**Product:** a servo-driven robot hand on a stand, for the desk.

**Who and why**
- Schools, clubs and hobbyists who teach robotics and want a hand whose joints can be seen, programmed and repaired.
- Sold as a kit, about 100 a year.

**What it must do**
- Make a fist, count on its fingers, and pinch between thumb and index finger.
- Each finger has two joints that move separately: at least 70° at the knuckle and 80° at the next.
- The thumb swings at least 70° across the palm and bends at two joints.
- Go from open hand to fist in half a second, unloaded.
- Hold 50 g on any one fingertip, finger level, for a few minutes without tipping over.

**Size, mass, power**
- At most 300 mm high, and within 250 x 250 mm of bench in every pose.
- At most 600 g, without the supply.
- 5 V from an outside supply, 40 W at most.
- An off switch on the hand; a broken switch wire must also cut the drive power.

**Must fit**
- Arduino Nano, 43.2 x 17.8 mm, its mini USB reachable with everything closed (plug 10.6 x 8.5 mm).
- 170-point breadboard, 47 x 35 x 8.5 mm, left usable for lessons.

**Rough handling, without breakage**
- 10 N on the palm, and 10 N sideways on the thumb's tip.
- 20 N from a hand on the back.
- 35 N when the USB plug is pushed in.

**Environment and service**
- Indoors, dry, 10 to 30 °C.
- A learner can replace one finger with hand tools, without soldering.

**Cost**
- Sells at about €150, so parts and material should stay under €75.
- Processes and suppliers are open.

## Design

**What the brief asks of the joints**

Four fingers with two joints each and a thumb with three make eleven driven axes. The hardest finger load is 50 g near the tip of a level middle finger: 0.05 kg x 9.81 x 107 mm = 0.052 N·m at the knuckle. With the finger's own weight it is about 0.07 N·m. The thumb's swing needs about 0.08 N·m.

**Decisions**

1. **One 9 g servo for every axis.** It gives 0.177 N·m at stall and 500°/s. Standard servos of about 45 g would weigh 0.5 kg together and leave 100 g for everything else. Metal-geared micro servos at about €8 would use €88, more than the whole parts budget. So I accept plastic gears.

2. **Each servo sits in the piece before its joint.**
   - Tendons from a forearm lose on height. Five servos fit side by side over the wrist, so eleven need three layers of 31 mm. That takes a 270 mm hand to about 360 mm.
   - A servo with its shaft on the hinge also loses. It is 31 mm from floor to horn, and the knuckles are about 25 mm apart.
   - So the servo lies along the finger, tilted 20°, with its shaft out of the back. Its 12.2 mm case fits a 20 mm finger.

3. **A push link drives each finger joint.** A 12 mm horn turns from 35° to 142° while the joint bends 90°. The least ratio over the stroke is about 1.0. Less a tenth for friction, that leaves 0.16 N·m at stall, and I rate the joint at half, 0.08 N·m. With the finger straight, the link's lever on the servo is 5.7 mm, so a stall puts 0.177 / 0.0057 = 31 N through it.

4. **The push links run on brass balls.** The stroke leans a link 4.5°, which a plain pin would jam. A 4.75 mm ball at the joint and a 3.9 mm ball at the horn allow 7°. Each is clamped by its screw, so the link never rubs on a thread.

5. **Hinges are a printed fork and barrel on an M3x20 screw.** The screw forms its thread in the fork's ears, 12 mm apart. The 11.4 mm barrel turns on it in a bore reamed to 3.1 mm. The screw can be tight and the joint still free. A shoulder stops opening 2° past straight, so a hard push on an open finger lands there and not on the servo.

6. **Fingers are units of block, segment and tip.** Each block is held by two screws. The same block and segment serve all five digits; only the tips differ. The knuckles fan out to 17.5° at the little finger.

7. **The thumb swings on a bracket of its own.**
   - Made in one with the palm, its arm would have print layers across the bending. As a separate piece it prints on its flank, with the layers along the strip.
   - The strip shares 6.2 mm of depth with a tongue of the palm under the index block. The face between them slopes 3°: the strip is 4 mm thick at the wrist end, where it runs into its arm, and the tongue 3.8 mm at the knuckle end.
   - At stall within its travel the thumb's link carries up to 31 N, 50 mm from the strip's neck: 1.6 N·m. On 20.5 x 4 mm that is 28 MPa in plain bending. With twist and the root I estimate about 40 MPa, against about 45 for PLA along its layers.
   - The eleventh servo turns 118° for 80° of swing and is rated at 0.105 N·m on that axis.

8. **The palm is a thick plate on a wrist plate.** A 10 N push high on the palm makes about 1 N·m at its root. A sill 13 mm high and a buttress 28 mm high stiffen that corner.

9. **Two feet, not a disc.** The toes stand 65 mm in front of the knuckles, where the weight lies when the fingers reach forward. A round base centred on the cup's foot, with the same reach, would be 265 mm across, over the 250 mm limit.

10. **Drive current stays off the breadboard.** Eleven stalled servos draw 11 x 0.7 = 7.7 A, or 38.5 W. A rail board under the wrist carries an 8 A fuse, a 0.75 A resettable fuse for each servo, and a transistor that the stop switch holds on. A broken wire turns it off. The Nano has its own small fuse.

11. **A deck carries the breadboard, the thumb's servo and the back shell.** Two screws hold the breadboard, as tape could creep under the push of a USB plug. The shell hooks round the deck's edge and takes one screw, so the electronics open quickly.

**Processes at 100 a year**

- There are 14 different plastic pieces. Even at €2,000 a mould, tooling over 500 kits would cost €56 each. I print them all.
- PLA is cheap and stiff, and 30 °C is well below where it softens.
- Blocks, segments and tips print on a flat side, so the layers run along the finger.
- Bracket, carrier and links print solid. Running bores and ball sockets are reamed, since a printed hole is neither round nor exact enough.
- The palm prints upright on its wrist plate, and the shell upright on its wrist edge.
- The rail board is FR4 with 2 oz copper, supplied soldered.

**Bought parts**

- 11 servos with ball-link horns; Nano, breadboard and rocker switch
- 20 pivot balls and 2 sleeves, brass
- 38 countersunk M3 screws, 38 small tapping screws, 12 M2 pins with lock nuts
- headers, plugs and an XT30 supply socket

**Leads**

- The finger servos' leads leave at the wrist end of their cases. Those from the segments loop over the knuckle and run down beside a block.
- They end in a comb of keyed slots in the wrist plate, which takes each plug one way only. Spare length lies over the wrist.
- The supply lead is pressed into a winding groove in the stand, so a tug doesn't reach the plug.

**Order of assembly**

1. Screw the rail board under the palm, fit the switch, and screw on the stand from below.
2. Build each finger aside: servos, hinges, then links.
3. Screw on the little, ring and middle fingers, then the index finger together with the thumb's bracket.
4. Fit the deck with its servo and link.
5. Screw the thumb to its carrier, hang it on the bracket and pin its link.
6. Plug in the leads; fit breadboard and Nano.
7. Set the joint limits, hook on the shell and screw it.

To replace a finger, open the shell, pull two plugs and undo two screws. The index finger's screws also free the thumb's bracket.

**Check against the brief**

- *Finger joints, 70° and 80°:* met, 80° and 90°.
- *Thumb swing, 70°:* met, 80°; its two joints bend 70° and 80°.
- *Fist, counting, pinch:* met; thumb and index tips meet in front of the palm.
- *Half a second:* met unloaded; the longest stroke, 118° of horn for the thumb's swing, takes 0.24 s at 500°/s.
- *50 g on a fingertip:* 0.07 of 0.08 N·m, or 0.075 at the very end. Half of stall is my assumption, so a few minutes' hold, and the servo's heat in its PLA pocket, are still to be tested. For hours I would allow about 20 g.
- *No tipping:* met. 50 g at the very end of the middle finger acts 52 mm beyond the toes, 450 g about 65 mm behind them.
- *Height 300 mm:* met, 270 mm.
- *250 x 250 mm:* met, about 220 mm wide with the thumb straight in mid-swing and 215 mm deep with the fingers forward.
- *600 g:* estimated at 450 g; to be weighed.
- *5 V, 40 W:* 38.8 W with every servo stalled and 50 mA for the Nano. At 0.72 A a servo the limit is reached, so the stall current has to be measured.
- *Off switch, broken wire:* met in the circuit, as either turns the transistor off. Fuses and transistor aren't drawn on the board yet.
- *Nano, USB, breadboard:* both boards fit, and the shell's window, about 20 x 11 mm, passes the plug. The breadboard is reached by opening the shell. Only 4 of its 34 strips stay free of Nano pins; whether that serves the lessons is a question for the schools.
- *Knocks and USB push:* to be tested. A free-standing hand slides or tips before the palm sees 10 N. On a straight thumb's tip, 10 N makes 1.1 N·m on the swing, against 0.21 at stall, so the servo gives way until a stop lands; gears, stops and bracket must be worked out for that.
- *10 to 30 °C:* met by PLA, which softens at about 55 °C; a hot car would soften it.
- *Finger replacement:* met.
- *€75:* not costed; the parts list must be priced before release. Printing, one cheap servo type and shared pieces serve it.

**Weak spots**

- The thumb's bracket and the palm's tongue have the least margin at stall, so they are tested first. Driven 3° past its travel onto the spread stop, the servo's lever shrinks to 3.9 mm and a stall makes 45 N, or about 58 MPa by the same estimate, which would break the bracket. The controller's limits must be set before use, but a learner's program can miss them. This stays open until the strip is thicker or the stop comes sooner.
- Clearances in the links add up to an estimated 5 mm of play at the longest fingertip.
- The controller can't read joint positions, and there is no touch sensing.

design.py (build123d, millimetres) builds the pieces and their assembly, and ends with product, the parts list, where each made piece names the folder of its shop programs. Its other words: bodies: what moves as one, the first standing still; joins: how the copies of a body hold; joints: a tree, each at 0 in the pose drawn; stops: copies that meet at the end of a range; loops: pins that close a linkage; cables: drawn only; order: each copy with the way it comes from, and how far; show: about six seconds of the product at work; yearly: how many are made in a year; spec: the ratings, loads, sizes and flows of such a product; drives: what moves each axis; tools: tool points with their payload. Part 1 of 3:

FILE: design.py
import functools
import math

from build123d import *


# Frames. The hand's origin lies on the index knuckle's axis, near the middle of the palm: x toward the thumb, y out of the back, z along the fingers.
# A finger piece has its origin on a hinge, with the same axes; a joint bends about +x.
KNUCKLE_Y, KNUCKLE_Z, LEAN = -68.6, 162.1, 20
KNUCKLES = {"index": (23.2, 0, 0, 0), "middle": (-1.6, -0.5, -1.2, 5.5), "ring": (-25.8, -1.7, -5, 11), "little": (-49.7, -3, -12, 17.5)}  # x, y, z, fan
BENT = {"index": (1, 2), "middle": (1, 7), "ring": (1, 7), "little": (2, 5), "thumb": (46, 32)}
TRAVEL = {"index": (80, 90), "middle": (80, 90), "ring": (80, 90), "little": (80, 90), "thumb": (70, 80)}  # from straight
THUMB_PIVOT, THUMB_TURN, THUMB_TRAVEL = (28.4, -27, -47.1), (-154, 20, 135), (-78, 2)

# SG90 servo: origin on the shaft, level with the underside of the ears; the shaft's end of the case is +y
CASE_L, CASE_W, CASE_DOWN, CASE_UP, CASE_END = 22.8, 12.2, 15.9, 6.8, 6.1
CASE_SCREWS = (8.6, 19.2)
EARS_L, EAR_T, EAR_PITCH, EAR_HOLE = 32.3, 2.5, 27.8, 2.1  # the ears' 2 mm holes are drawn with play
COLLAR_D, COLLAR_TOP, GEAR_CAP_D, GEAR_CAP_Y = 11.6, 10.8, 5.6, -6.6
SPLINE_D, SPLINE_TOP, SPLINE_TEETH = 4.8, 13.8, 21
HUB_D, HORN_UNDER, HORN_TOP, HORN_R, HORN_TIP_R = 7, 13.5, 15, 12, 2.2
CASE_MID = CASE_END - CASE_L / 2
EAR_YS = (CASE_MID - EAR_PITCH / 2, CASE_MID + EAR_PITCH / 2)
SERVO_Y, SERVO_Z, SERVO_TILT, POCKET_PLAY = 12.5, -33.5, 20, 0.25  # from the hinge that it drives
LEAD_Z, WIRE_D = -14.2, 1.1

# Screws: DIN 7991 M3, pan-head M2 and 2 mm tapping screws, which form their thread in the print. Every one is drawn up tight on its head.
# A hinge's screw is threaded into the piece under its head, so that it clamps nothing; the other piece turns on it in a reamed bore.
M3, M3_HEAD, M3_SINK, M3_FREE, M3_PILOT, M3_BORE, M3_KEY, PROUD = 3, 6, 6.4, 3.3, 2.5, 3.1, 2, 0.8
SMALL, SMALL_PILOT, SMALL_BOSS_D = 2, 1.6, 4.8
HORN_PIN_L, ARM_PIN_L = 10, 14  # a link's pin clamps its ball or sleeve under a tight lock nut, and has 4 left for that: two full pitches past a nut 2.8 high
SPIGOT_D, SPIGOT_H, SPIGOT_PLAY, LEAD_IN = 6, 1.2, 0.1, 0.5  # cones round the screws locate each piece on its seat

# Hinges, lugs and linkage
FINGER_W, BLOCK_W, PHALANX = 20, 18, 50
BARREL_R, BARREL_W, FORK_IN, SWING_R, EDGE, BEVEL, CORNER_R = 4, 11.4, 6, 4.4, 0.4, 0.6, 1
OPEN_STOP = -2  # a shoulder on the closed side of each hinge ends its opening, so far past straight
KNUCKLE_STOP, EAR_STOP = ([(0, -4), (11, 1.5)], [(11, -2), (2, -12)]), ([(9, 2), (3, 2)], [(3, -7), (9, -1)])  # the face that is met, and the shoulder's back
LUG_Y, LUG_Z, LUG_R, LUG_IN, LUG_GAP = 13, -4, 3.6, -5, (-1, 6.6)
EYE_X, EYE_R, EYE_BOSS_R = 2.7, 3.6, 2.9  # bosses on the lugs, whole layers high, clamp the eye's ball and guide the link
LINK_END, LINK_BEND, LINK_BEND_R, LINK_W, LINK_EDGE = (6.4, 37.1), (8.6, 26.4), 6, 4.2, 0.6
LINK_UNDER, LINK_TOP, LINK_NECK, LINK_STEP, LINK_RAMP = 2.7, 5, 9, 7, 2.5  # the link's back rises from the eye, and falls to the thin end under the horn
LINK_END_R = 3  # wider than the bar, as a wall round the ball
LINK_LEVEL = 10.8  # the lug's mean height over the servo's ears

# A push link runs on a brass pivot ball at each end. Its stroke leans it 4.5 degrees on either, and both sockets allow 7.
# Each socket is reamed from one side down to its spherical seat. The lugs keep the eye on its ball, and the pin's head keeps the thin end on
EYE_BALL_D, EYE_BALL_L, EYE_COLLAR_D, EYE_SOCKET_D, EYE_LIP_D = 4.75, 5, 3.8, 4.8, 4.4
HORN_BALL_D, HORN_BALL_Z, HORN_COLLARS, END_SOCKET_D, END_LIP_D = 3.9, (-2.7, 1.8), (2.8, 3.4), 4, 3.4  # ends and collars: toward the pin's head, toward the horn
SOCKET_EDGE, LINK_PLAY, SLIP = 0.3, 0.5, 0.05  # a socket's lead-in; the thin end's room under the horn and over the head; a screw's play in its ball, sleeve or horn
PIN_GRIP, PIN_LEVEL = HORN_BALL_Z[1] - HORN_BALL_Z[0], HORN_UNDER - HORN_BALL_Z[1] - LINK_LEVEL
LINK_END_Z = (PIN_LEVEL + HORN_BALL_Z[0] + LINK_PLAY, PIN_LEVEL + HORN_BALL_Z[1] - LINK_PLAY)  # the thin end's heights over the lug's screw

# Palm block and proximal segment, in side view (y, z)
SEAT_Y, SEAT_Z, SEAT_TILT, SEAT_PITCH, SEAT_DEPTH = -11.5, -19.4, 6, 22.3, 7  # the pilot holes' depth
SEAT_ENDS = [(SEAT_Y + (z - SEAT_Z) * math.tan(math.radians(SEAT_TILT)), z) for z in (-14, -46)]
BLOCK_SIDE = [(0, 0), (-3, -3.1), *SEAT_ENDS, (-3, -51.4), (16.3, -44.3), (4.9, -13), (3.6, -7), (2.2, -3.2)]
PROXIMAL_SIDE = [(-14, 14), (-6, 10.5), (-2.9, 2.6), (0, -4), (12, 2), (15.5, 8), (4.9, 37), (3.5, 41.5), (3.5, 50), (-3.5, 50), (-3.5, 41.5), (-14, 41.5)]
LEAD_GATE = [(-8, 1), (-1.4, 4), (3, 4.4), (2, 7), (-3, 9), (-8, 9)]  # the open side's cheek is cut away, so that the servo slides in with its lead
PAD_CROWN, PAD_EDGE, PAD_LOW, PAD_TOP, PAD_HOLE_Z, PAD_HOLE = -12.6, -4.3, 12, 41.5, 26.5, 2  # the servo's foot shows below the pad

# Fingertip sections: z, palm side, back, half width, fullness. The back has a knee at 30. Beyond TIP_ROOT they stretch with the tip's length.
TIP_ROWS = [
    (2, -4, 17.6, 10.7, 3.2), (12, -4.6, 16.4, 10.6, 2.8), (22, -4.8, 15.2, 10.5, 2.4), (28, -6.4, 14.5, 10.4, 2.3), (33, -8, 13, 10.4, 2.2), (39, -9.2, 9.8, 10.4, 2.2),
    (45, -9.3, 6.4, 10.2, 2.2), (50, -8.3, 3.5, 9.1, 2.2), (54, -6.5, 0.9, 6.7, 2.1), (56.2, -4.7, -0.9, 3.8, 2), (57, -3.3, -2.2, 1.1, 2),
]
TIP_ROOT, LONG_TIP, SHORT_TIP = 12, 67, 47
THUMB_ROWS = [
    (2, -4.6, 15.4, 10.6, 2.8), (8, -5.2, 14.5, 10.5, 2.5), (14, -5.8, 12.8, 10.5, 2.3), (20, -6, 10.4, 10.4, 2.2), (25, -5.8, 7.7, 10.2, 2.2),
    (29, -5.2, 5.4, 9.4, 2.2), (32.5, -4.2, 3.4, 7.6, 2.1), (34.6, -3, 1.8, 5.1, 2), (35.6, -2, 0.7, 2.8, 2), (36, -1.1, -0.2, 1, 2),
]
TIP_FACET = [(-15, -5), (-2, -5), (-2, 4.4), (1, 12), (-15, 15)]

# Stand
CUP_TOP_Z, CUP_TOP_Y, CUP_TOP, CUP_FLOOR_Y, CUP_FLOOR, CUP_FULL, CUP_WALL = -132, 7.5, (32.5, 25.2), -1, (35.5, 30.5), (2.4, 2.2), 2.4  # the cup's wall
FOOT_TIP, FOOT_SPLAY, FOOT_W = (54.8, -133.4), 21, 8.4
FOOT_SIDE = [(0, 0), (0, 1), (6, 5), (14, 8.4), (104, 29.3), (109, 29.3), (120, 0)]  # back from the toe, up
FLOOR_RIM = 7  # the floor is open for a driver, and for two fingers on the supply's plug
# The supply's twin lead, 2 x 0.75 mm2 and 2.3 x 4.6 outside, is pressed on edge into a winding groove under a cleat, which takes a tug off the plug
CLEAT, CLEAT_H, CLEAT_R = [(-4, 12), (8, 12), (8, 34), (-4, 34)], 7, 2
GROOVE, GROOVE_R, GROOVE_W, GROOVE_H = [(0, 9), (0, 14.5), (4, 19.5), (0, 24.5), (0, 33)], 3.5, 2.2, 5
WRIST_T, WRIST_BOSS, WRIST_GRIP, WRIST_THREAD = 3.4, (9, 8), 7, 10.5  # boss: width, height; the screws go in from below
WRIST_SCREWS = [(-16, -6, 90), (13, -6, 90), (-23.5, 13, 0)]  # x, y, and the way that the boss looks
WRIST_TOP = CUP_TOP_Z + WRIST_T

# The palm's root: a sill across it, and a buttress, in side view (y, height over the plate)
SILL_X, SILL = (-23, 17), [(-12, 0), (-1.5, 0), (-1.5, 6), (-9, 13), (-12, 13)]
BUTTRESS_X, BUTTRESS = (-25.5, -21), [(-10, 0), (17, 0), (17, 8), (13, 21), (-10.8, 28)]
BUTTRESS_BOSS_H = 8.5

# Stop switch, a rocker of 15 x 10.5 that snaps into the buttress, in the gap on the little finger's side
SWITCH_Y, SWITCH_Z, SWITCH_PANEL = 2.5, -114.5, 1.4
SWITCH_L = 15  # rim length, in front of the panel
SWITCH_W = 10.5  # rim width
SWITCH_RIM = 1.5  # rim thickness
SWITCH_CUT_L = 13.5  # cut-out length
SWITCH_CUT_W = 8.5  # cut-out width
SWITCH_PANEL_MIN = 0.8  # thinnest panel
SWITCH_PANEL_MAX = 2  # thickest panel
SWITCH_DEPTH = 10.5  # body depth behind the panel's front, without the tabs
SWITCH_TILT = 11  # tilt of the rocker to either side
SWITCH_TAB_W = 2.8  # width of the push-on tabs
SWITCH_TAB_L = 6  # length of the tabs
SWITCH_TABS = [[0, 0], [5, 0]]  # tabs' places, x and y

# Palm sections: z, and the outer face (x, y) from the thumb side round to the little finger's edge
PALM_ROWS = [
    (WRIST_TOP, [(22, -12.8), (6, -17.4), (-6, -17.4), (-15, -15.7), (-21.5, -13), (-25.8, -9.8)]),
    (-110, [(22, -16), (5, -20.3), (-8, -20.6), (-19, -19), (-27.3, -15.5), (-32.4, -10.5)]),
    (-90, [(22, -18), (3, -22), (-12, -22.8), (-24, -21.8), (-34, -18), (-39.4, -11.3)]),
    (-70, [(22, -19.2), (1, -22), (-15, -24), (-30, -24.4), (-40.3, -20.6), (-45.2, -12.2)]),
    (-50, [(22, -19), (0, -21), (-19, -23.6), (-36, -25.4), (-46.2, -22), (-50.8, -13)]),
    (-30, [(22, -17), (0, -18.9), (-22, -21.6), (-42, -24), (-52, -21.6), (-56.4, -13.5)]),
    (-12, [(22, -15), (0, -17), (-24, -19.6), (-46, -22.2), (-57, -20.6), (-61.4, -13.8)]),
]
PALM_BACK = -9.8  # the palm is filled out to a flat back
SEAT_SPANS, SEAT_RUN, SEAT_PAD = {"middle": (-13, 9.3), "ring": (-13, 13), "little": (-9.3, 13)}, (-10, 33), 3  # each block's seat, across and along
PALM_TOP = [(14, -15), (-20, -19), (-58, -30)]
THUMB_OPENING = [(13.8, -43.6), (3, -47), (-4, -53), (-9, -72), (-2.6, -89.5), (6.4, -106), (17.5, -113.7)]
STRIP_X, STRIP_Y, STRIP_T, STRIP_EDGE = (-8.9, 8.6), (-4.7, 26), 4, 0.8
# The palm's tongue lies between the strip and the index block, and carries the thumb. It has a round root, and tapers toward the wrist, where the strip needs the depth
TONGUE_T, TONGUE_TAPER, TONGUE_ROOT_R, TONGUE_ROOT_X = 2.2, 3, 1, (-12, -17)  # tongue and strip have their thicknesses at the wrist end; the taper in degrees
TONGUE = [(TONGUE_ROOT_X[0], STRIP_Y[0]), (STRIP_X[1], STRIP_Y[0]), (STRIP_X[1], STRIP_Y[1]), (TONGUE_ROOT_X[1], STRIP_Y[1])]
STRIP_FACE = -TONGUE_T - STRIP_T
STRIP_SPIGOT, REBATE_PLAY = (3, SEAT_PITCH / 2 - STRIP_Y[1]), 0.2  # a spigot locates the strip, and the rebate's edge clocks it
HEEL_X, HEEL, WEB_END = (-3, 11.6), [(26.4, STRIP_FACE), (29, STRIP_FACE), (27, 0), (32, 8)], 22  # the heel lies under the index block's end
STRIP_CORNER, HEEL_WALL, HEEL_ROOT_R, PLATE_ROOM = 2.5, 27.3, 2, 0.7  # behind its cut corner the strip runs into the heel at its full width, and through a round root
GUSSET, GUSSET_T, FLARE_Y = [(19, STRIP_FACE), (29, STRIP_FACE), (32, 8), (26, 5), (19, -3)], 2.3, 9
SCREW_HEIGHT = {"index": 6, "middle": 6, "ring": 8, "little": 10}  # head over the block's seat, for 6 of thread in the block

# Back shell sections: z, little-finger side, thumb side, back
SHELL_ROWS = [(-127.5, -34, 33, 36.4), (-85, -44.2, 34.2, 36.4), (-45, -54.5, 35.3, 36.4), (-8, -64.5, 36, 36.4)]
SHELL_MID, SHELL_FULL, SHELL_WALL, SHELL_EDGE = 9, (3.2, 2.5), 1.8, (14, 10, 20)  # edge: thumb side; other side at the wrist and at the top
SHELL_CORNER_X, SHELL_TOP, SHELL_NOTCH = -56.5, [(31, -11.5), (-15, -14.5), (-64, -28)], [(31, -11.5), (23, -27), (9, -42.5), (40, -45)]
COVER, COVER_Y, COVER_R, COVER_BLEND = [(26.5, -44), (-28.7, -50.5), (-25, -93), (26.5, -93)], 40, 6, 2.6
SLOT_W, SLOT_SLANT, SLOT_PITCH, SLOT_X, SLOT_Z = 2.2, 28, 8.15, 13.4, -86.6
SLOT_SPANS = [(0, 17.5), (0, 35.5), (0, 41.5), (0, 40), (0, 38.5), (12, 37), (26, 35)]  # along each slot, from the lowest ends
USB_WINDOW, USB_YS = [(-23, -61.5, (0, 0)), (-44, -64.5, (6, -11)), (-39.5, -85, (6, -11)), (-21, -83.5, (0, 0))], (20, 36.8)  # x, z, and how its side leans in x
PIN_POCKET, PIN_POCKET_WALL = (2, 17, -42, -27), 1.1  # x and z limits of the room inside the shell for the middle knuckle's pin
TAB_X, TAB_Y, TAB_Z, TAB_R, TAB_FOOT, TAB_T, TAB_ROOT = -42.7, 2, -73, 5, 11, 3, 20
HOOK_X, HOOK_Z, HOOK_GRIP, HOOK_T, HOOK_PLAY = 28.5, (-88, -62), 2.5, 2.4, 0.4  # on the thumb side the shell hooks round the deck's edge

# Thumb carrier: origin on its pivot, level with the block's seat; z along the pivot
PIVOT_ON_SEAT, PLATE_T, EAR_R, AXLE_R, AXLE_Z = (-14.5, 4.1), 5, 5, 4, (1.9, 40.6)
PLATE, PLATE_R, FRONT_EAR = [(2.5, 23), (2.5, -9), (23.6, -9), (25, 23)], 18, [(-3.4, 0), (-3.4, -11.5), (5, -11.5), (5, 0)]
BAR_ENDS, BAR_SIZE = [(1, -8.2, -2, 2), (-7.6, -4.2, 50, -62)], (9.5, 6.6)  # x, y, z, twist
LEG_Z, ARM_Z, ARM_R, ARM_ANGLE, ARM_HEEL = (41, 45.5), (52.9, 55.9), 16, 15, (13, -5)
ARM_BOSS_TOP, AXLE_BORE = 58.4, 7.5
# The thumb's stops take a knock from its servo: opposed, its plate lands on the palm's rim 2 degrees past the travel; spread, its bar lands on the bracket
SPREAD_STOP, SPREAD_STOP_Z, SPREAD_RELIEF, BAR_ROOM = 3, 8, 10, 0.4  # degrees past the travel; beyond that height the bar would wedge, and is let free
SWING_SERVO_AT, SWING_SERVO_TURN = (27.4, 40), 125
SWING_LINK_L, SWING_LINK_W, SWING_EYE_R = 47, 5, 3.2
SLEEVE_D, SWING_PLAY = 3, 0.3  # the link moves in one plane, and turns on a plain brass sleeve at each end, with that play on either side
SWING_LINK_T = PIN_GRIP - 2 * SWING_PLAY
SWING_RELIEF, SWING_RELIEF_T = [(28, 4), (33, -0.6), (51, -0.6), (51, 4)], 1.8  # thin where it passes over the servo's collar
SWING_RIB = [(8, 0), (30, -5.5), (43, -5.5), (48.5, -2.8), (47, 0)]  # and deep beside it
SWING_SCALLOP, SWING_SCALLOP_R = (36.5, 5.7), 4.2  # for the horn's hub
RIB_PASSES, RIB_ROOM = -41, 1.4  # at that turn the rib comes nearest to the palm, whose rear edge is cut back so far from it

# Deck, breadboard and Nano
DECK, DECK_Y, DECK_T = [(31, -58), (-24, -58), (TAB_X, -62), (TAB_X, -78), (-36, -93), (31, -93)], 13, 2.5
PLINTH_Y = 16  # lifts the Nano until a USB plug, 10.6 x 8.5, clears the window's edge
DECK_NOTCH = [(15.6, -94), (12, -85), (-9, -94)]  # for the swing servo's ear and horn
DECK_LEGS, LEG_D, PAD_Y, CRADLE_LIP, CRADLE_END = [(-31, -73), (-15, -65.5)], 9.6, -11, 1, -101
DECK_GRIP, DECK_THREAD = 4, 9
BREADBOARD, BREADBOARD_AT, PITCH = (47, 35, 8.5), (0.5, -75), 2.54  # 170 points
BREADBOARD_HOLES, BREADBOARD_FLOOR = [(-7 * PITCH, 0), (7 * PITCH, 0)], 3.5  # its two mounting holes, in the middle groove
NANO, NANO_ROWS, NANO_PINS = (43.2, 17.8, 1.6), (-2.5, 3.5), 15  # rows in pitches from the breadboard's middle
JUMPER_H, JUMPER_WIRE_Z = 7, 5.8

# Rail board, under the wrist plate in the cup, in the hand's x and y. Its headers stand up through the plate
BOARD = [(-18.5, -1), (-10.5, -1), (-10.5, -14), (7.5, -14), (7.5, -1), (28, -1), (28, 16.5), (18, 26.5), (-18.5, 26.5)]
BOARD_T, BOARD_CORNER_R, BOARD_HOLES, BOARD_HOLE_D, BOARD_THREAD = 1.6, 1, [(-14.5, 2.2), (21, 2.2), (-14.5, 23.4)], 2.2, 5.5
HEADER_X, HEADER_Y, HEADER_PITCH, SERVOS = -16, 15.5, 3.8, 11
PIN, PIN_HOLE, PIN_OUT, PIN_TAIL, PLUG_H, PLUG_BEVEL = 0.64, 1, 6, 2.8, 14, 0.9
COMB_H, COMB_WALL, COMB_PLAY = 9, 1.5, 0.15  # the plate's slots have the bevels of a JR plug, which goes in one way only
PH_PITCH, PH_PIN, PH_HOLE, PH_Y, PH_H, PH_PLUG_H, PH_WALL, PH_PLAY = 2, 0.5, 0.75, (-2.8, 1.7), 6, 8, 0.5, 0.3  # JST PH, shrouded and keyed
SIGNAL_AT, SIGNAL_PINS, STOP_AT = (4, 24.2), 13, (11.5, 2.4)
SOCKET_AT, SOCKET, SOCKET_PITCH, SOCKET_HOLE, SOCKET_TAIL = (-1.5, 2.6), (10.2, 5.2, 9.4), 5, 1.8, 3  # XT30, upright under the board, in the open part of the cup: its plug has 16 or more free on every side
PINCH = 0.04
PLUG_TOP = CUP_TOP_Z + PITCH + PLUG_H

# Ways of the leads: a point, the heading there, and the way in which the three wires lie side by side
WIRES, WIRE_PITCH = ("#8a4630 plastic", "#e0553c plastic", "#f5a25a plastic"), 1.12  # brown, red, orange
OVER_KNUCKLE = {
    "middle": [((4.5, -9.5, 0), (0.5, -0.4, -0.75), (1, 0, 0.5)), ((11.2, -9, -10.5), (0.1, 0.55, -0.8), (0, 1, 0.6)), ((10.8, -3.5, -26), (-0.1, 0.25, -1), (0, 1, 0))],
    "index": [((-4.5, -9.5, 0), (-0.5, -0.4, -0.75), (1, 0, -0.5)), ((-11.2, -9, -10.5), (-0.1, 0.55, -0.8), (0, -1, -0.6)), ((-10.5, -3.5, -26), (0, 0.25, -1), (0, -1, 0))],
    "thumb": [((3, -11, -2.5), (0.55, -0.1, -0.8), (1, 0, 0.7)), ((13, -4, -13), (0.35, 0.55, -0.75), (0.3, 1, 0.6)), ((14, 1, -27), (-0.35, 0, -0.9), (0, 1, 0))],
}
# The leads are all 250 long and their spare length lies bundled over the wrist; only part of it is drawn
LEAD_WAYS = {  # each servo's lead on to its plug, in the order of the headers
    "little base": [(-25, 0, -68), (-23, -3, -75), (-32, -7, -82), (-38, -3, -93), (-35, 7, -102), (-27, 15, -105), (-20, 16, -108)],
    "little tip": [(-23, 2, -66), (-19, -3, -74), (-25, -8, -80), (-35, -7, -92), (-31, 2, -99), (-26, 11, -100), (-18, 16, -103)],
    "ring base": [(-23, 7, -65), (-24, 3, -75), (-31, -4, -83), (-34, 0, -90), (-31, 10, -95), (-22, 18, -97), (-12, 18, -103)],
    "ring tip": [(-4, 5, -61), (6, 7, -73), (10, 8, -84), (10, 11, -92), (5, 16, -98), (-1, 18, -104)],
    "middle base": [(6, 5, -62), (11, 5, -74), (14, 7, -86), (12, 11, -96), (7, 16, -102), (2, 17, -107)],
    "thumb swing": [(12, 1, -75), (18, 4, -84), (18, 9, -95), (12, 15, -102), (7, 16, -107)],
    "thumb tip": [(5, -8, -75), (12, -22, -103), (15, -9, -111), (13, -1, -112), (10, 9, -108), (8, 13, -110)],
    "thumb base": [(7, -4, -74), (16, -20, -103), (18, -13, -111), (18, -3, -108), (17, 8, -102), (14, 14, -105)],
    "middle tip": [(11, 7, -67), (19, 6, -77), (24, 6, -90), (28, 5, -105), (28, 2, -118), (22, -2, -121), (17, -3, -117), (17, 3, -108), (16, 10, -108)],
    "index tip": [(22, 3, -64), (25, 2, -74), (28, 4, -88), (31, 8, -107), (28, 7, -118), (24, 0, -124), (21, -9, -122), (22, -11, -113), (22, -2, -105), (20, 11, -106)],
    "index base": [(27, 3, -63), (31, 2, -76), (32, 7, -91), (30, 12, -104), (29, 12, -119), (28, 4, -125), (27, -5, -122), (26, -6, -113), (25, 3, -107), (23, 12, -109)],
}

HAND = Pos(0, KNUCKLE_Y, KNUCKLE_Z) * Rot(LEAN, 0, 0)
SERVO = Pos(0, SERVO_Y, SERVO_Z) * Rot(SERVO_TILT - 90, 0, 0)
SEAT = Pos(0, SEAT_Y, SEAT_Z) * Rot(-90 - SEAT_TILT, 0, 0)  # origin at the block's upper screw, z into the block, y toward the wrist
STRIP_BED = Pos(0, STRIP_Y[1], -TONGUE_T) * Rot(TONGUE_TAPER, 0, 0)  # the face between tongue and strip, seen from the index block's seat; origin at its wrist end
CARRIER = Pos(THUMB_PIVOT) * Rot(*THUMB_TURN)
THUMB_SEAT = Pos(-PIVOT_ON_SEAT[0], -PIVOT_ON_SEAT[1], 0)
ROOTS = {name: Pos(x, y, z) * Rot(0, -fan, 0) for name, (x, y, z, fan) in KNUCKLES.items()} | {"thumb": CARRIER * THUMB_SEAT * SEAT.inverse()}
AXLE = (ROOTS["index"] * SEAT).inverse() * CARRIER  # the carrier's frame, seen from the bracket
SWING_SERVO = CARRIER * Pos(*SWING_SERVO_AT, ARM_Z[0] - HORN_UNDER) * Rot(0, 0, SWING_SERVO_TURN)
ARM_PIN = (ARM_R * math.cos(math.radians(ARM_ANGLE)), ARM_R * math.sin(math.radians(ARM_ANGLE)))
ON_DECK = Pos(BREADBOARD_AT[0], PLINTH_Y, BREADBOARD_AT[1]) * Rot(-90, 0, 0)  # z out of the back, y toward the wrist
ON_BOARD, UNDER_BOARD = Pos(0, 0, CUP_TOP_Z), Pos(0, 0, CUP_TOP_Z - BOARD_T)
SWITCH = Location(Plane((BUTTRESS_X[0], SWITCH_Y, SWITCH_Z), x_dir=(0, -1, 0), z_dir=(-1, 0, 0)))
ALONG_X, AGAINST_X, ALONG_Y, OVER = Rot(0, 90, 0), Rot(0, -90, 0), Rot(-90, 0, 0), Rot(180, 0, 0)  # where a screw's head looks
LOW, HIGH = (Align.CENTER, Align.CENTER, Align.MIN), (Align.CENTER, Align.CENTER, Align.MAX)
FROM_BACK = Plane.XZ.offset(-60)  # sketches in the hand's x and z, drawn forward through it


def slab(x, y, z):
    """A box between two limits on each axis."""
    return Solid.make_box(x[1] - x[0], y[1] - y[0], z[1] - z[0], Plane(origin=(x[0], y[0], z[0])))


def rod(d, z0, z1):
    return Solid.make_cylinder(d / 2, z1 - z0, Plane.XY.offset(z0))


def cross_rod(r, x0, x1, y=0, z=0):
    return Solid.make_cylinder(r, x1 - x0, Plane(origin=(x0, y, z), z_dir=(1, 0, 0)))


def turned(side):
    """A solid of revolution from its half section, given as (radius, height)."""
    return Solid.revolve(Face(Wire.make_polygon([(r, 0, z) for r, z in side])), 360, Axis.Z)


def screw_way(depth, d=M3_FREE):
    """The room for a countersunk M3 whose head ends at z = 0, over a free hole or a pilot hole."""
    rim = M3_SINK / 2
    return turned([(0, 3), (rim, 3), (rim, 0), (d / 2, d / 2 - rim), (d / 2, -depth), (0, -depth)])


def bore(d, length, lead_in=EDGE):
    """A through hole along z, about the origin, with both mouths chamfered."""
    r, end = d / 2, length / 2
    return turned([(0, -end), (r + lead_in, -end), (r, lead_in - end), (r, end - lead_in), (r + lead_in, end), (0, end)])


def blind_hole(d, depth, lead_in=EDGE):
    """Along +z, with a lead-in."""
    return turned([(0, 0), (d / 2 + lead_in, 0), (d / 2, lead_in), (d / 2, depth), (0, depth)])


def spigot(play=0):
    """A locating cone that stands on z = 0; with play, its socket."""
    return Solid.make_cone(SPIGOT_D / 2 + play, SPIGOT_D / 2 + play - 0.6, SPIGOT_H + 2 * play)


def seat_screws(height):
    """The heads of a palm block's two screws, in the frame of its seat."""
    return [Pos(0, y, -height) * OVER for y in (0, SEAT_PITCH)]


def seat_sockets():
    """The sockets for a palm block's two spigots, in the frame of its seat."""
    return [Pos(0, y) * OVER * spigot(SPIGOT_PLAY) for y in (0, SEAT_PITCH)]


def oval(x, y, half_x, half_y, full, at=Plane.XY):
    """A closed section, fuller than an ellipse; full may be a pair, for the +x and the -x half."""
    points = []
    for k in range(24):
        c, s = math.cos(k * math.pi / 12), math.sin(k * math.pi / 12)
        n = full[c < 0] if isinstance(full, tuple) else full
        r = (abs(c) ** n + abs(s) ** n) ** (-1 / n)
        points.append(at.from_local_coords((x + half_x * r * c, y + half_y * r * s)))
    return Wire([Edge.make_spline(points, periodic=True, parameters=list(range(25)))])


def servo_pocket(side):
    """The room for a servo that slides in through the face at x = side, with a lead-in and the pilot holes for its ears."""
    across, ends, floor = (-CASE_W / 2 - POCKET_PLAY, 15), (CASE_END - CASE_L - POCKET_PLAY, CASE_END + POCKET_PLAY), -CASE_DOWN - POCKET_PLAY
    mouth = [(side - LEAD_IN + out, y, z) for out in (0, 2 * LEAD_IN) for y in (ends[0] - out, ends[1] + out) for z in (floor - out, 1)]
    room = slab(across, ends, (floor, 1)).fuse(ConvexPolyhedron(mouth, align=None, mode=Mode.PRIVATE).solid())
    return room.fuse(slab(across, (CASE_MID - 22, CASE_MID + 22), (0, 20)), *[Pos(0, y) * rod(SMALL_PILOT, -6.5, 1) for y in EAR_YS])


def lead_slot():
    """Open to the side that the servo slides in from."""
    return slab((-2.6, 15), (0, 16), (-CASE_DOWN - POCKET_PLAY, LEAD_Z + 3))


def pivot_way(far):
    """The way of a cross screw along -x: a pilot hole through both ears, with a lead-in on the far one's inner face."""
    return [Pos(FINGER_W / 2 + PROUD, 0, 0) * ALONG_X * screw_way(FINGER_W + 2, M3_PILOT), Pos(far, 0, 0) * AGAINST_X * Solid.make_cone(M3 / 2, M3_PILOT / 2, 0.25)]


def lugs(root):
    """The two ears that hold a link's ball: the screw slips through the near one, and draws both onto the ball. Root is where they leave their piece, in side view."""
    faces = [EYE_X + side * EYE_BALL_L / 2 for side in (-1, 1)]
    with BuildPart() as ears:
        for x0, x1 in ((LUG_IN, LUG_GAP[0]), (LUG_GAP[1], FINGER_W / 2)):
            with BuildSketch(Plane.YZ.offset(x0)):
                Polygon((LUG_Y + LUG_R, LUG_Z), *root, (LUG_Y - LUG_R, LUG_Z), align=None)
                with Locations((LUG_Y, LUG_Z)):
                    Circle(LUG_R)
            extrude(amount=x1 - x0, dir=(1, 0, 0))
        add([Pos(x, LUG_Y, LUG_Z) * inward * Solid.make_cone(EYE_BOSS_R + LEAD_IN, EYE_BOSS_R, abs(face - x)) for x, face, inward in zip(LUG_GAP, faces, (ALONG_X, AGAINST_X))])
        add([Pos(0, LUG_Y, LUG_Z) * hole for hole in (*pivot_way(faces[0]), cross_rod(M3_BORE / 2, EYE_X, FINGER_W))], mode=Mode.SUBTRACT)
    return ears.part


def shoulder(face, back, x0, x1):
    """A hinge's opening stop: its face lies where the next piece's comes to when that is turned to OPEN_STOP."""
    with BuildPart() as stop:
        with BuildSketch(Plane.YZ.offset(x0)):
            Polygon(*[Vector(point).rotate(Axis.Z, OPEN_STOP) for point in face], *back, align=None)
        extrude(amount=x1 - x0, dir=(1, 0, 0))
    return stop.part


def barrel():
    """A hinge's inner knuckle, with lead-ins at its ends."""
    with BuildPart() as knuckle:
        Cylinder(BARREL_R, BARREL_W, rotation=(0, 90, 0))
        chamfer(knuckle.edges().filter_by(GeomType.CIRCLE), EDGE)
    return knuckle.part


def fork_room():
    """What a fork's two ears sweep beside the barrel."""
    return [cross_rod(SWING_R, BARREL_W / 2, 15), cross_rod(SWING_R, -15, -BARREL_W / 2)]


def make_palm_block():
    with BuildPart() as block:
        with BuildSketch(Plane.YZ) as side:
            Polygon(*BLOCK_SIDE, align=None)
            fillet(side.vertices().sort_by(Axis.Y)[:3], CORNER_R)
        extrude(amount=BLOCK_W / 2, both=True)
        add(shoulder(*KNUCKLE_STOP, -BLOCK_W / 2, LUG_IN - EDGE))
        add(fork_room(), mode=Mode.SUBTRACT)
        add([barrel(), *[SEAT * Pos(0, y) * OVER * spigot() for y in (0, SEAT_PITCH)]])
        add([ALONG_X * bore(M3_BORE, BARREL_W), SERVO * servo_pocket(BLOCK_W / 2), SERVO * lead_slot()], mode=Mode.SUBTRACT)
        add([SEAT * Pos(0, y, -SPIGOT_H) * blind_hole(M3_PILOT, SPIGOT_H + SEAT_DEPTH) for y in (0, SEAT_PITCH)], mode=Mode.SUBTRACT)
    return block.part


def make_proximal():
    half, servo = FINGER_W / 2, Pos(0, 0, PHALANX) * SERVO
    with BuildPart() as segment:
        with BuildSketch(Plane.YZ):
            Polygon(*PROXIMAL_SIDE, align=None)
            with Locations((0, 0), (0, PHALANX)):
                Circle(BARREL_R)
        extrude(amount=half, both=True)
        with BuildSketch(Plane.XY.offset(-10)):  # the pad's crown
            with BuildLine():
                ThreePointArc((-half, PAD_EDGE), (0, PAD_CROWN), (half, PAD_EDGE))
                Polyline((half, PAD_EDGE), (half + 1, PAD_EDGE), (half + 1, -20), (-half - 1, -20), (-half - 1, PAD_EDGE), (-half, PAD_EDGE))
            make_face()
        extrude(amount=70, dir=(0, 0, 1), mode=Mode.SUBTRACT)
        chamfer(segment.edges().filter_by(GeomType.CIRCLE).filter_by_position(Axis.Z, PAD_TOP - 0.1, PAD_TOP + 0.1), BEVEL)
        chamfer(segment.edges().filter_by(GeomType.ELLIPSE).filter_by_position(Axis.Z, 0, PAD_HOLE_Z), BEVEL)
        add(slab((-FORK_IN, FORK_IN), (-20, 20), (PAD_TOP, 60)), mode=Mode.SUBTRACT)  # the upper fork
        with BuildSketch(Plane.YZ):  # the lower fork
            Polygon((-20, -10), (20, -10), (20, 1.5), (5.5, 1.5), (3, 6), (-2.6, PAD_LOW), (-20, PAD_LOW), align=None)
            Circle(SWING_R + 0.6)
        extrude(amount=FORK_IN, both=True, mode=Mode.SUBTRACT)
        with BuildSketch(Plane.YZ):
            Polygon(*LEAD_GATE, align=None)
        extrude(amount=FINGER_W, dir=(1, 0, 0), mode=Mode.SUBTRACT)
        add([lugs([(14.6, 7), (7, 3)]), Pos(0, 0, PHALANX) * shoulder(*EAR_STOP, -half, -FORK_IN)])
        add(servo * Pos(0, EAR_YS[1]) * rod(SMALL_BOSS_D, -6, 0))
        add(servo * servo_pocket(half), mode=Mode.SUBTRACT)
        add([Pos(0, 0, z) * hole for z in (0, PHALANX) for hole in pivot_way(-FORK_IN)], mode=Mode.SUBTRACT)
        add(Pos(0, 0, PAD_HOLE_Z) * ALONG_Y * rod(PAD_HOLE, -15, -5), mode=Mode.SUBTRACT)  # the small hole in the pad
    return segment.part


def even(rows, count=18):
    """Sections at even steps along a smooth line through the given ones."""
    side = Edge.make_spline([Vector(z, (back - front) / 2, half) for z, front, back, half, _ in rows])
    middle = Edge.make_spline([Vector(z, (back + front) / 2, full) for z, front, back, _, full in rows], parameters=[row[0] for row in rows])
    for k in range(count):
        z, deep, half = side.position_at(k / (count - 1))
        _, y, full = middle.geom_adaptor().Value(z).Coord()
        yield z, y, half, deep, full


def tip(rows):
    with BuildPart() as finger:
        add(Solid.make_loft([oval(0, y, half, deep, full, Plane.XY.offset(z)) for z, y, half, deep, full in even(rows)]))
        add(slab((-FINGER_W / 2, FINGER_W / 2), (-20, 25), (0, 80)), mode=Mode.INTERSECT)
        with BuildSketch(Plane.YZ):
            Polygon(*TIP_FACET, align=None)
        extrude(amount=FINGER_W, both=True, mode=Mode.SUBTRACT)
        chamfer(finger.faces().sort_by(Axis.Z)[0].edges().sort_by(Axis.Y)[-1], 0.7)
        with BuildSketch(Plane.YZ):  # the barrel's neck
            Polygon((-2, 0), (3.4, 0), (6, 3), (-2, 3), align=None)
        extrude(amount=BARREL_W / 2, both=True)
        add(fork_room(), mode=Mode.SUBTRACT)
        add([barrel(), lugs([(13.5, 3), (10, 9), (6, 7), (7.5, 1)])])
        add(ALONG_X * bore(M3_BORE, BARREL_W), mode=Mode.SUBTRACT)
    return finger.part


def stretched(length):
    scale_by = (length - TIP_ROOT) / (TIP_ROWS[-1][0] - TIP_ROOT)
    return [(min(z, TIP_ROOT) + max(z - TIP_ROOT, 0) * scale_by, *rest) for z, *rest in TIP_ROWS]


def make_fingertip():
    return tip(TIP_ROWS)


def make_long_fingertip():
    return tip(stretched(LONG_TIP))


def make_short_fingertip():
    return tip(stretched(SHORT_TIP))


def make_thumb_tip():
    return tip(THUMB_ROWS)


def ball_socket(d, lip, low, high):
    """The room for a ball at the origin, which comes in from +z through the face at high: a lead-in, a bore, the seat, and the lip round the ball's collar."""
    r, seat = d / 2, (lip / 2, -math.sqrt(d**2 - lip**2) / 2)
    with BuildPart() as room:
        with BuildSketch(Plane.XZ):
            with BuildLine():
                Polyline((r, 0), (r, high - SOCKET_EDGE), (r + SOCKET_EDGE, high), (0, high), (0, low), (lip / 2, low), seat)
                RadiusArc(seat, (r, 0), -r)
            make_face()
        revolve(axis=Axis.Z)
    return room.part


def make_push_link():
    """Origin in the middle of the eye, on the lug's screw, which lies along x. The bend clears the servo's collar. A grip presses the eye's ball into its seat."""
    (low, high), step, root, end = LINK_END_Z, LINK_END[1] - LINK_STEP, LINK_END[1] - LINK_END_R, LINK_END[1] + LINK_STEP
    with BuildPart() as link:
        with BuildSketch(Plane.XY.offset(-LINK_UNDER)) as plan:
            with BuildLine() as middle:
                FilletPolyline((0, -LINK_W), (0, LINK_W), LINK_BEND, LINK_END, radius=LINK_BEND_R)
            SlotArc(middle.wire(), LINK_W)
            with Locations(LINK_END):
                Circle(LINK_END_R)
            fillet([v for v in plan.vertices() if root < v.Y < LINK_END[1] - 1], LINK_END_R)
        extrude(amount=LINK_UNDER + LINK_TOP)
        chamfer(link.faces().filter_by(Plane.XY).edges(), LINK_EDGE)
        with BuildSketch(Plane.YZ):  # the neck, and the steps for the horn and the pin's head
            Polygon((0, -LINK_TOP), (0, LINK_UNDER), (LINK_NECK, LINK_TOP), (-LINK_NECK, LINK_TOP), (-LINK_NECK, -LINK_TOP), align=None)
            Polygon((step, high), (end, high), (end, LINK_TOP), (step - LINK_RAMP, LINK_TOP), align=None)
            Polygon((root, low), (root - EYE_R, low - EYE_R), (end, low - EYE_R), (end, low), align=None)
        extrude(amount=FINGER_W, both=True, mode=Mode.SUBTRACT)
        add(cross_rod(EYE_R, -LINK_W / 2, LINK_W / 2))
        add(AGAINST_X * ball_socket(EYE_SOCKET_D, EYE_LIP_D, -LINK_W, LINK_W / 2), mode=Mode.SUBTRACT)
        add(Pos(*LINK_END, PIN_LEVEL) * ball_socket(END_SOCKET_D, END_LIP_D, low - PIN_LEVEL, high - PIN_LEVEL), mode=Mode.SUBTRACT)
    return link.part


def cup_body(wall=0):
    top = Plane(HAND * Pos(0, 0, CUP_TOP_Z + wall))
    floor = oval(0, CUP_FLOOR_Y - wall * math.tan(math.radians(LEAN)), CUP_FLOOR[0] - wall, CUP_FLOOR[1] - wall, CUP_FULL[1], Plane.XY.offset(wall))
    return Solid.make_loft([floor, oval(0, CUP_TOP_Y, CUP_TOP[0] - wall, CUP_TOP[1] - wall, CUP_FULL[0], top)], ruled=True)


def wrist_places():
    """Where each wrist screw passes the cup's rim; +x looks into the cup."""
    return [Pos(x, y, CUP_TOP_Z) * Rot(0, 0, turn) for x, y, turn in WRIST_SCREWS]


def make_stand():
    with BuildPart() as foot:
        with BuildSketch(Plane.YZ):
            Polygon(*FOOT_SIDE, align=None)
        extrude(amount=FOOT_W / 2, both=True)
        chamfer([e for e in foot.edges() if e.center().Z > 2 and e.center().Y < FOOT_SIDE[4][0] and abs(e.center().X) > 1], 0.7)
    with BuildPart() as stand:
        add(cup_body())
        add([Pos(side * FOOT_TIP[0], FOOT_TIP[1]) * Rot(0, 0, side * FOOT_SPLAY) * foot.part for side in (1, -1)])
        add(cup_body(CUP_WALL), mode=Mode.SUBTRACT)
        add(Solid.extrude(Face(oval(0, CUP_FLOOR_Y, CUP_FLOOR[0] - FLOOR_RIM, CUP_FLOOR[1] - FLOOR_RIM, CUP_FULL[1], Plane.XY.offset(-1))), (0, 0, CUP_WALL + 2)), mode=Mode.SUBTRACT)
        with BuildPart(mode=Mode.PRIVATE) as cleat:
            with BuildSketch() as plan:
                Polygon(*CLEAT, align=None)
                fillet(plan.vertices(), CLEAT_R)
            extrude(amount=CLEAT_H)
        add([cleat.part & cup_body(CUP_WALL / 2), cleat.part & slab((-20, 20), (0, CUP_FLOOR_Y + CUP_FLOOR[1] - CUP_WALL), (0, CUP_WALL))])
        with BuildSketch():
            with BuildLine() as winding:
                FilletPolyline(*GROOVE, radius=GROOVE_R)
            SlotArc(winding.wire(), GROOVE_W)
        extrude(amount=GROOVE_H, mode=Mode.SUBTRACT)
        half, high = WRIST_BOSS[0] / 2, WRIST_BOSS[1]
        with BuildPart(mode=Mode.PRIVATE) as boss:  # grows out of the wall
            with BuildSketch(Plane.XZ):
                Polygon((half, 0), (half, -high), (-14, -34), (-14, 0), align=None)
            extrude(amount=half, both=True)
        for place in wrist_places():
            head = HAND * place * Pos(0, 0, -WRIST_GRIP) * OVER
            add([(HAND * place * boss.part) & cup_body(CUP_WALL / 2), HAND * place * spigot()])
            add([head * screw_way(WRIST_GRIP + 2), head * rod(M3_SINK, 0, 22)], mode=Mode.SUBTRACT)
    return stand.part


def palm_body():
    sections = []
    for z, face in PALM_ROWS:
        curve = Edge.make_spline([Vector(x, y, z) for x, y in face], parameters=[0, 2, 3.3, 4.4, 5.3, 6])
        a, b = curve @ 0, curve @ 1
        sections.append(Wire([curve, *Wire.make_polygon([b, (b.X, 2, z), (a.X, 2, z), a], close=False).edges()]))
    return Solid.make_loft(sections)


def plug_outline(play=0):
    """A JR plug's section, with the two bevels on one of its broad sides."""
    long, short = 1.5 * PITCH + 0.1 + play, PITCH / 2 + play
    return [(-long, -short), (long, -short), (long, short - PLUG_BEVEL), (long - PLUG_BEVEL, short), (PLUG_BEVEL - long, short), (-long, short - PLUG_BEVEL)]


def plug_slot():
    """One slot of the comb: plain round the header, keyed round the plug, with a lead-in."""
    (long, short), corners = (abs(size) for size in plug_outline(COMB_PLAY)[0]), plug_outline(COMB_PLAY)
    with BuildPart() as slot:
        Box(2 * long, 2 * short, PITCH + 0.2, align=LOW)
        with BuildSketch():
            Polygon(*corners, align=None)
        extrude(amount=COMB_H, dir=(0, 0, 1))
        ConvexPolyhedron([(x, y, COMB_H - 1) for x, y in corners] + [(x + math.copysign(0.7, x), y, COMB_H) for x, y in corners], align=None)
    return slot.part

def ph_block(count, grow, z):
    """The outline of a JST PH header, grown on all sides."""
    half = (count + 1) * PH_PITCH / 2 - 0.05 + grow
    return slab((-half, half), (PH_Y[0] - grow, PH_Y[1] + grow), z)


def make_palm():
    index, seats = ROOTS["index"] * SEAT, {name: ROOTS[name] * SEAT for name in SEAT_SPANS}
    with BuildPart() as palm:
        add(palm_body())
        with BuildSketch(Plane.YZ):  # the flat back
            Polygon((PALM_BACK, WRIST_TOP - 1), (PALM_ROWS[-1][1][-1][1] - 0.1, 0), (9, 0), (9, WRIST_TOP - 1), align=None)
        extrude(amount=70, both=True, mode=Mode.SUBTRACT)
        add(seats["middle"] * slab((SEAT_SPANS["middle"][0], 18), (SEAT_RUN[0], SEAT_PITCH), (-SEAT_PAD, 0)))  # the middle block's seat stands proud of it
        for x, z in DECK_LEGS:  # pads for the deck
            pad = Pos(x, PAD_Y, z) * ALONG_Y
            add(pad * rod(LEG_D, -3, 0))
            add([pad * OVER * spigot(SPIGOT_PLAY), pad * OVER * rod(M3_PILOT, 0, DECK_THREAD)], mode=Mode.SUBTRACT)
        with BuildSketch(FROM_BACK):
            with BuildLine():
                ThreePointArc(*PALM_TOP)
                Polyline(PALM_TOP[2], (-70, -34), (-70, 0), (40, 0), (40, PALM_TOP[0][1]), PALM_TOP[0])
            make_face()
            with BuildLine():
                Spline(*THUMB_OPENING)
                Polyline(THUMB_OPENING[-1], (THUMB_OPENING[-1][0], WRIST_TOP - 1), (40, WRIST_TOP - 1), (40, THUMB_OPENING[0][1]), THUMB_OPENING[0])
            make_face()
        extrude(amount=120, dir=(0, -1, 0), mode=Mode.SUBTRACT)
        chamfer(palm.edges().filter_by(GeomType.BSPLINE).filter_by_position(Axis.Z, PALM_TOP[2][1], 0).sort_by(SortBy.LENGTH)[-1], BEVEL)  # the front edge under the knuckles
        with BuildSketch(Plane(index * STRIP_BED * Rot(90, 0, 0))) as rebate:  # the bracket's strip lies here, on a tongue
            with Locations((STRIP_X[0] - REBATE_PLAY, 0)):
                Rectangle(30, 20, align=(Align.MIN, Align.MAX))
            fillet(rebate.vertices().sort_by_distance((STRIP_X[0], 0))[0], TONGUE_ROOT_R)
        extrude(amount=40, mode=Mode.SUBTRACT)
        add(index * slab((TONGUE_ROOT_X[1], 20), (-20, 30), (0, 20)), mode=Mode.SUBTRACT)  # the tongue's back runs on level to the middle block
        with BuildPart(mode=Mode.PRIVATE) as tongue:
            with BuildSketch():
                Polygon(*TONGUE, align=None)
            extrude(amount=TONGUE_T + STRIP_T, dir=(0, 0, -1))
            split(bisect_by=Plane(STRIP_BED))
            chamfer(tongue.edges().filter_by(Axis.X).group_by(Axis.Y)[-1].sort_by(Axis.Z)[0], STRIP_EDGE)  # clears the heel's root
        add(index * tongue.part)
        add([seat * slab(SEAT_SPANS[name], SEAT_RUN, (0, 25)) for name, seat in seats.items()], mode=Mode.SUBTRACT)
        add(index * STRIP_BED * Pos(STRIP_SPIGOT) * spigot(SPIGOT_PLAY), mode=Mode.SUBTRACT)
        for name in KNUCKLES:
            add([ROOTS[name] * SEAT * socket for socket in seat_sockets()], mode=Mode.SUBTRACT)
            add([ROOTS[name] * SEAT * place * screw_way(SCREW_HEIGHT[name] + 1) for place in seat_screws(SCREW_HEIGHT[name])], mode=Mode.SUBTRACT)
        add(Solid.extrude(Face(oval(0, CUP_TOP_Y, *CUP_TOP, CUP_FULL[0], Plane.XY.offset(CUP_TOP_Z))), (0, 0, WRIST_T)))  # the wrist plate
        for (x0, x1), side in ((SILL_X, SILL), (BUTTRESS_X, BUTTRESS)):
            with BuildSketch(Plane.YZ.offset(x0)):
                with Locations((0, WRIST_TOP)):
                    Polygon(*side, align=None)
            extrude(amount=x1 - x0, dir=(1, 0, 0))
        add(wrist_places()[-1] * rod(WRIST_BOSS[0], 1, WRIST_T + BUTTRESS_BOSS_H))
        add([place * hole for place in wrist_places() for hole in (spigot(SPIGOT_PLAY), blind_hole(M3_PILOT, WRIST_THREAD))], mode=Mode.SUBTRACT)
        long, wide = SWITCH_CUT_L / 2, SWITCH_CUT_W / 2
        add([SWITCH * slab((-long, long), (-wide, wide), (-SWITCH_DEPTH, 1)), SWITCH * slab((-long - 1, long + 1), (-wide / 2 - 0.5, wide / 2 + 0.5), (-SWITCH_DEPTH, -SWITCH_PANEL))], mode=Mode.SUBTRACT)
        across, along = PITCH / 2 + COMB_PLAY + COMB_WALL, SIGNAL_AT[1] + PH_Y[0] - PH_PLAY - HEADER_Y
        add(ON_BOARD * slab((HEADER_X - across, HEADER_X + (SERVOS - 1) * HEADER_PITCH + across), (HEADER_Y - along, HEADER_Y + along), (1, COMB_H)))  # the comb
        add([ON_BOARD * Pos(hole) * rod(SMALL_BOSS_D, 1, BOARD_THREAD + 1) for hole in BOARD_HOLES])
        add([ON_BOARD * Pos(hole) * rod(SMALL_PILOT, 0, BOARD_THREAD) for hole in BOARD_HOLES], mode=Mode.SUBTRACT)
        add([ON_BOARD * place * plug_slot() for place in header_places()], mode=Mode.SUBTRACT)
        add([ON_BOARD * Pos(spot) * ph_block(count, PH_PLAY, (0, COMB_H + 1)) for spot, count in ((SIGNAL_AT, SIGNAL_PINS), (STOP_AT, 2))], mode=Mode.SUBTRACT)
        add([ON_BOARD * Pos(SOCKET_AT) * Pos(x, 0) * rod(4.4, 0, SOCKET_TAIL - BOARD_T + 1) for x, _ in pin_row(2, SOCKET_PITCH)], mode=Mode.SUBTRACT)  # over the socket's solder joints
        rib = HAND.inverse() * swing(RIB_PASSES)["link"]
        add(rib * slab((SWING_LINK_L / 2, SWING_LINK_L), (SWING_RIB[1][1] - RIB_ROOM, 0), (-SWING_LINK_T - RIB_ROOM, RIB_ROOM)), mode=Mode.SUBTRACT)  # the way of the thumb's link
    return palm.part


@functools.cache
def shell_body(wall):
    return Solid.make_loft([oval((x0 + x1) / 2, SHELL_MID, (x1 - x0) / 2 - wall, back - SHELL_MID - wall, SHELL_FULL, Plane.XY.offset(z)) for z, x0, x1, back in SHELL_ROWS])


def cover_body(wall):
    with BuildPart() as cover:
        with BuildSketch(Plane.XZ.offset(wall - COVER_Y)) as outline:
            Polygon(*COVER, align=None)
            fillet(outline.vertices(), COVER_R)
            if wall:
                offset(amount=-wall)
        extrude(amount=16, dir=(0, -1, 0))
        fillet(cover.faces().sort_by(Axis.Y)[-1].edges(), COVER_BLEND - wall)
    return cover.part


def tab_place():
    """The head of the screw that holds the back shell."""
    return Pos(TAB_X - TAB_T - PROUD, TAB_Y, TAB_Z) * AGAINST_X


def make_back_shell():
    low, high = SHELL_ROWS[0][0], SHELL_ROWS[-1][0]
    with BuildPart() as shell:
        add([shell_body(0), cover_body(0)])
        add([shell_body(SHELL_WALL), cover_body(SHELL_WALL)], mode=Mode.SUBTRACT)
        add(shell_body(PIN_POCKET_WALL) & slab(PIN_POCKET[:2], (SHELL_MID, COVER_Y), PIN_POCKET[2:]), mode=Mode.SUBTRACT)
        add(slab((0, 70), (-40, SHELL_EDGE[0]), (low - 1, 0)), mode=Mode.SUBTRACT)
        with BuildSketch(Plane.YZ):
            Polygon((-40, low - 1), (SHELL_EDGE[1], low - 1), (SHELL_EDGE[1] + 1, TAB_Z), (SHELL_EDGE[2], -28), (SHELL_EDGE[2] + 5, high + 1), (-40, high + 1), align=None)
        extrude(amount=70, dir=(-1, 0, 0), mode=Mode.SUBTRACT)
        with BuildSketch(FROM_BACK):
            with BuildLine():
                ThreePointArc(*SHELL_TOP)
                Polyline(SHELL_TOP[2], (-70, 0), (SHELL_NOTCH[3][0], 0), SHELL_NOTCH[3], SHELL_NOTCH[2])
                ThreePointArc(*SHELL_NOTCH[2::-1])
            make_face()
        extrude(amount=120, dir=(0, -1, 0), mode=Mode.SUBTRACT)
        add(slab((-70, SHELL_CORNER_X), (0, COVER_Y), (low, high)), mode=Mode.SUBTRACT)  # a blunt top corner
        add(ConvexPolyhedron([(x + lean, y, z) for x, z, leans in USB_WINDOW for y, lean in zip(USB_YS, leans)], align=None, mode=Mode.PRIVATE), mode=Mode.SUBTRACT)  # the way to the Nano's USB socket
        with BuildSketch(FROM_BACK):
            for k, (start, end) in enumerate(SLOT_SPANS):
                with Locations(Pos(SLOT_X - k * SLOT_PITCH, SLOT_Z) * Rot(0, 0, 90 - SLOT_SLANT) * Pos((start + end) / 2, 0)):
                    SlotCenterToCenter(end - start, SLOT_W)
        extrude(amount=60 - COVER_Y + SHELL_WALL + 0.5, dir=(0, -1, 0), mode=Mode.SUBTRACT)
        with BuildPart(mode=Mode.PRIVATE) as holders:
            with BuildSketch(Plane.YZ.offset(TAB_X)):  # the tab that reaches forward to the deck's post
                Polygon((TAB_Y, TAB_Z + TAB_R), (TAB_Y, TAB_Z - TAB_R), (TAB_Y + 10, TAB_Z - TAB_FOOT), (TAB_ROOT, TAB_Z - TAB_FOOT), (TAB_ROOT, TAB_Z + TAB_R), align=None)
                with Locations((TAB_Y, TAB_Z)):
                    Circle(TAB_R)
            extrude(amount=TAB_T, dir=(-1, 0, 0))
            chamfer(holders.faces().sort_by(Axis.X)[0].edges().filter_by_position(Axis.Y, -TAB_R, SHELL_EDGE[0]), BEVEL)
            add(slab((TAB_X - 8, TAB_X), (SHELL_EDGE[0], TAB_ROOT), (TAB_Z - TAB_FOOT, TAB_Z + TAB_R)))
            tip, root, front, back = HOOK_X - HOOK_GRIP, HOOK_X + HOOK_PLAY, DECK_Y - DECK_T, DECK_Y + HOOK_PLAY
            with BuildSketch(Plane.XY.offset(HOOK_Z[0])):  # the hook; its rear jaw is relieved, so that the shell swings shut
                Polygon((tip, front - HOOK_T), (root + HOOK_T, front - HOOK_T), (root + HOOK_T, SHELL_EDGE[0]), (root + 8, SHELL_EDGE[0]), (root + 8, back + 7), (root + 2, back + 7),
                        (tip, back + HOOK_T), (tip, back), (root, back + 0.8), (root, front), (tip, front), align=None)
            extrude(amount=HOOK_Z[1] - HOOK_Z[0], dir=(0, 0, 1))
        add(holders.part & shell_body(0.3))
        add(tab_place() * screw_way(TAB_T + 2), mode=Mode.SUBTRACT)
    return shell.part


def deck_screw_places():
    return [Pos(x, PAD_Y + DECK_GRIP, z) * ALONG_Y for x, z in DECK_LEGS]


def make_deck():
    """Carries the breadboard, the thumb's swing servo and the back shell."""
    with BuildPart() as deck:
        with BuildSketch(Plane.XZ.offset(-DECK_Y)):
            Polygon(*DECK, align=None)
        extrude(amount=DECK_T, dir=(0, -1, 0))
        add([Pos(x, 0, z) * ALONG_Y * rod(LEG_D, PAD_Y, DECK_Y) for x, z in DECK_LEGS])
        add(slab((TAB_X, TAB_X + 8.5), (TAB_Y - 4, DECK_Y), (TAB_Z - 4.5, TAB_Z + 4.5)))  # the post for the shell's tab
        add(SWING_SERVO * slab((-CASE_W / 2 - CRADLE_LIP, 22), (CASE_MID - EARS_L / 2, CASE_MID + EARS_L / 2), (-CASE_DOWN - 2.5, 0)))
        add(slab((-70, 70), (PAD_Y, DECK_Y), (CRADLE_END, 0)), mode=Mode.INTERSECT)
        with BuildSketch(Plane.XZ.offset(-PLINTH_Y)):
            Polygon(*DECK, align=None)
            with Locations((HOOK_X - HOOK_GRIP - 2, BREADBOARD_AT[1])):
                Rectangle(BREADBOARD[0] + 15, 2 * BREADBOARD[1], align=(Align.MAX, Align.CENTER), mode=Mode.INTERSECT)
        extrude(amount=PLINTH_Y - DECK_Y, dir=(0, -1, 0))
        add([Pos(x, PAD_Y, z) * ALONG_Y * OVER * spigot() for x, z in DECK_LEGS])
        add([SWING_SERVO * room.mirror(Plane.YZ) for room in (servo_pocket(CASE_W / 2 + CRADLE_LIP), lead_slot())], mode=Mode.SUBTRACT)
        with BuildSketch(Plane.XZ.offset(-PLINTH_Y)):
            Polygon(*DECK_NOTCH, align=None)
        extrude(amount=PLINTH_Y - DECK_Y + DECK_T, dir=(0, -1, 0), mode=Mode.SUBTRACT)
        add(slab((HOOK_X, 40), (0, PLINTH_Y), (HOOK_Z[0] - HOOK_PLAY, HOOK_Z[1] + HOOK_PLAY)), mode=Mode.SUBTRACT)  # locates the shell's hook
        for place in deck_screw_places():
            add([place * screw_way(7), place * rod(M3_SINK, 0, 30)], mode=Mode.SUBTRACT)
        add(tab_place() * rod(M3_PILOT, -TAB_T - PROUD - 7, 0), mode=Mode.SUBTRACT)
        add([ON_DECK * Pos(hole) * rod(SMALL_PILOT, -6, 0) for hole in BREADBOARD_HOLES], mode=Mode.SUBTRACT)
    return deck.part


def pivot_places():
    """The heads of the two screws that the carrier swings on."""
    return [Pos(0, 0, AXLE_Z[0] - 0.4 - PLATE_T - PROUD) * OVER, Pos(0, 0, LEG_Z[1] + PROUD)]


def axle_ends():
    """The mouths of the axle's two bores; z goes in."""
    return [Pos(0, 0, AXLE_Z[0]), Pos(0, 0, AXLE_Z[1]) * OVER]


def carrier_bar(inward=0):
    """The carrier's bar, which winds a little round the axle."""
    with BuildPart() as bar:
        for x, y, z, twist in BAR_ENDS:
            with BuildSketch(Plane.XY.offset(z)):
                with Locations(Pos(x, y) * Rot(0, 0, twist) * Pos(0, inward)):
                    RectangleRounded(BAR_SIZE[0], BAR_SIZE[1] + 2 * inward, 0.8)
        loft(ruled=True)
    return bar.part
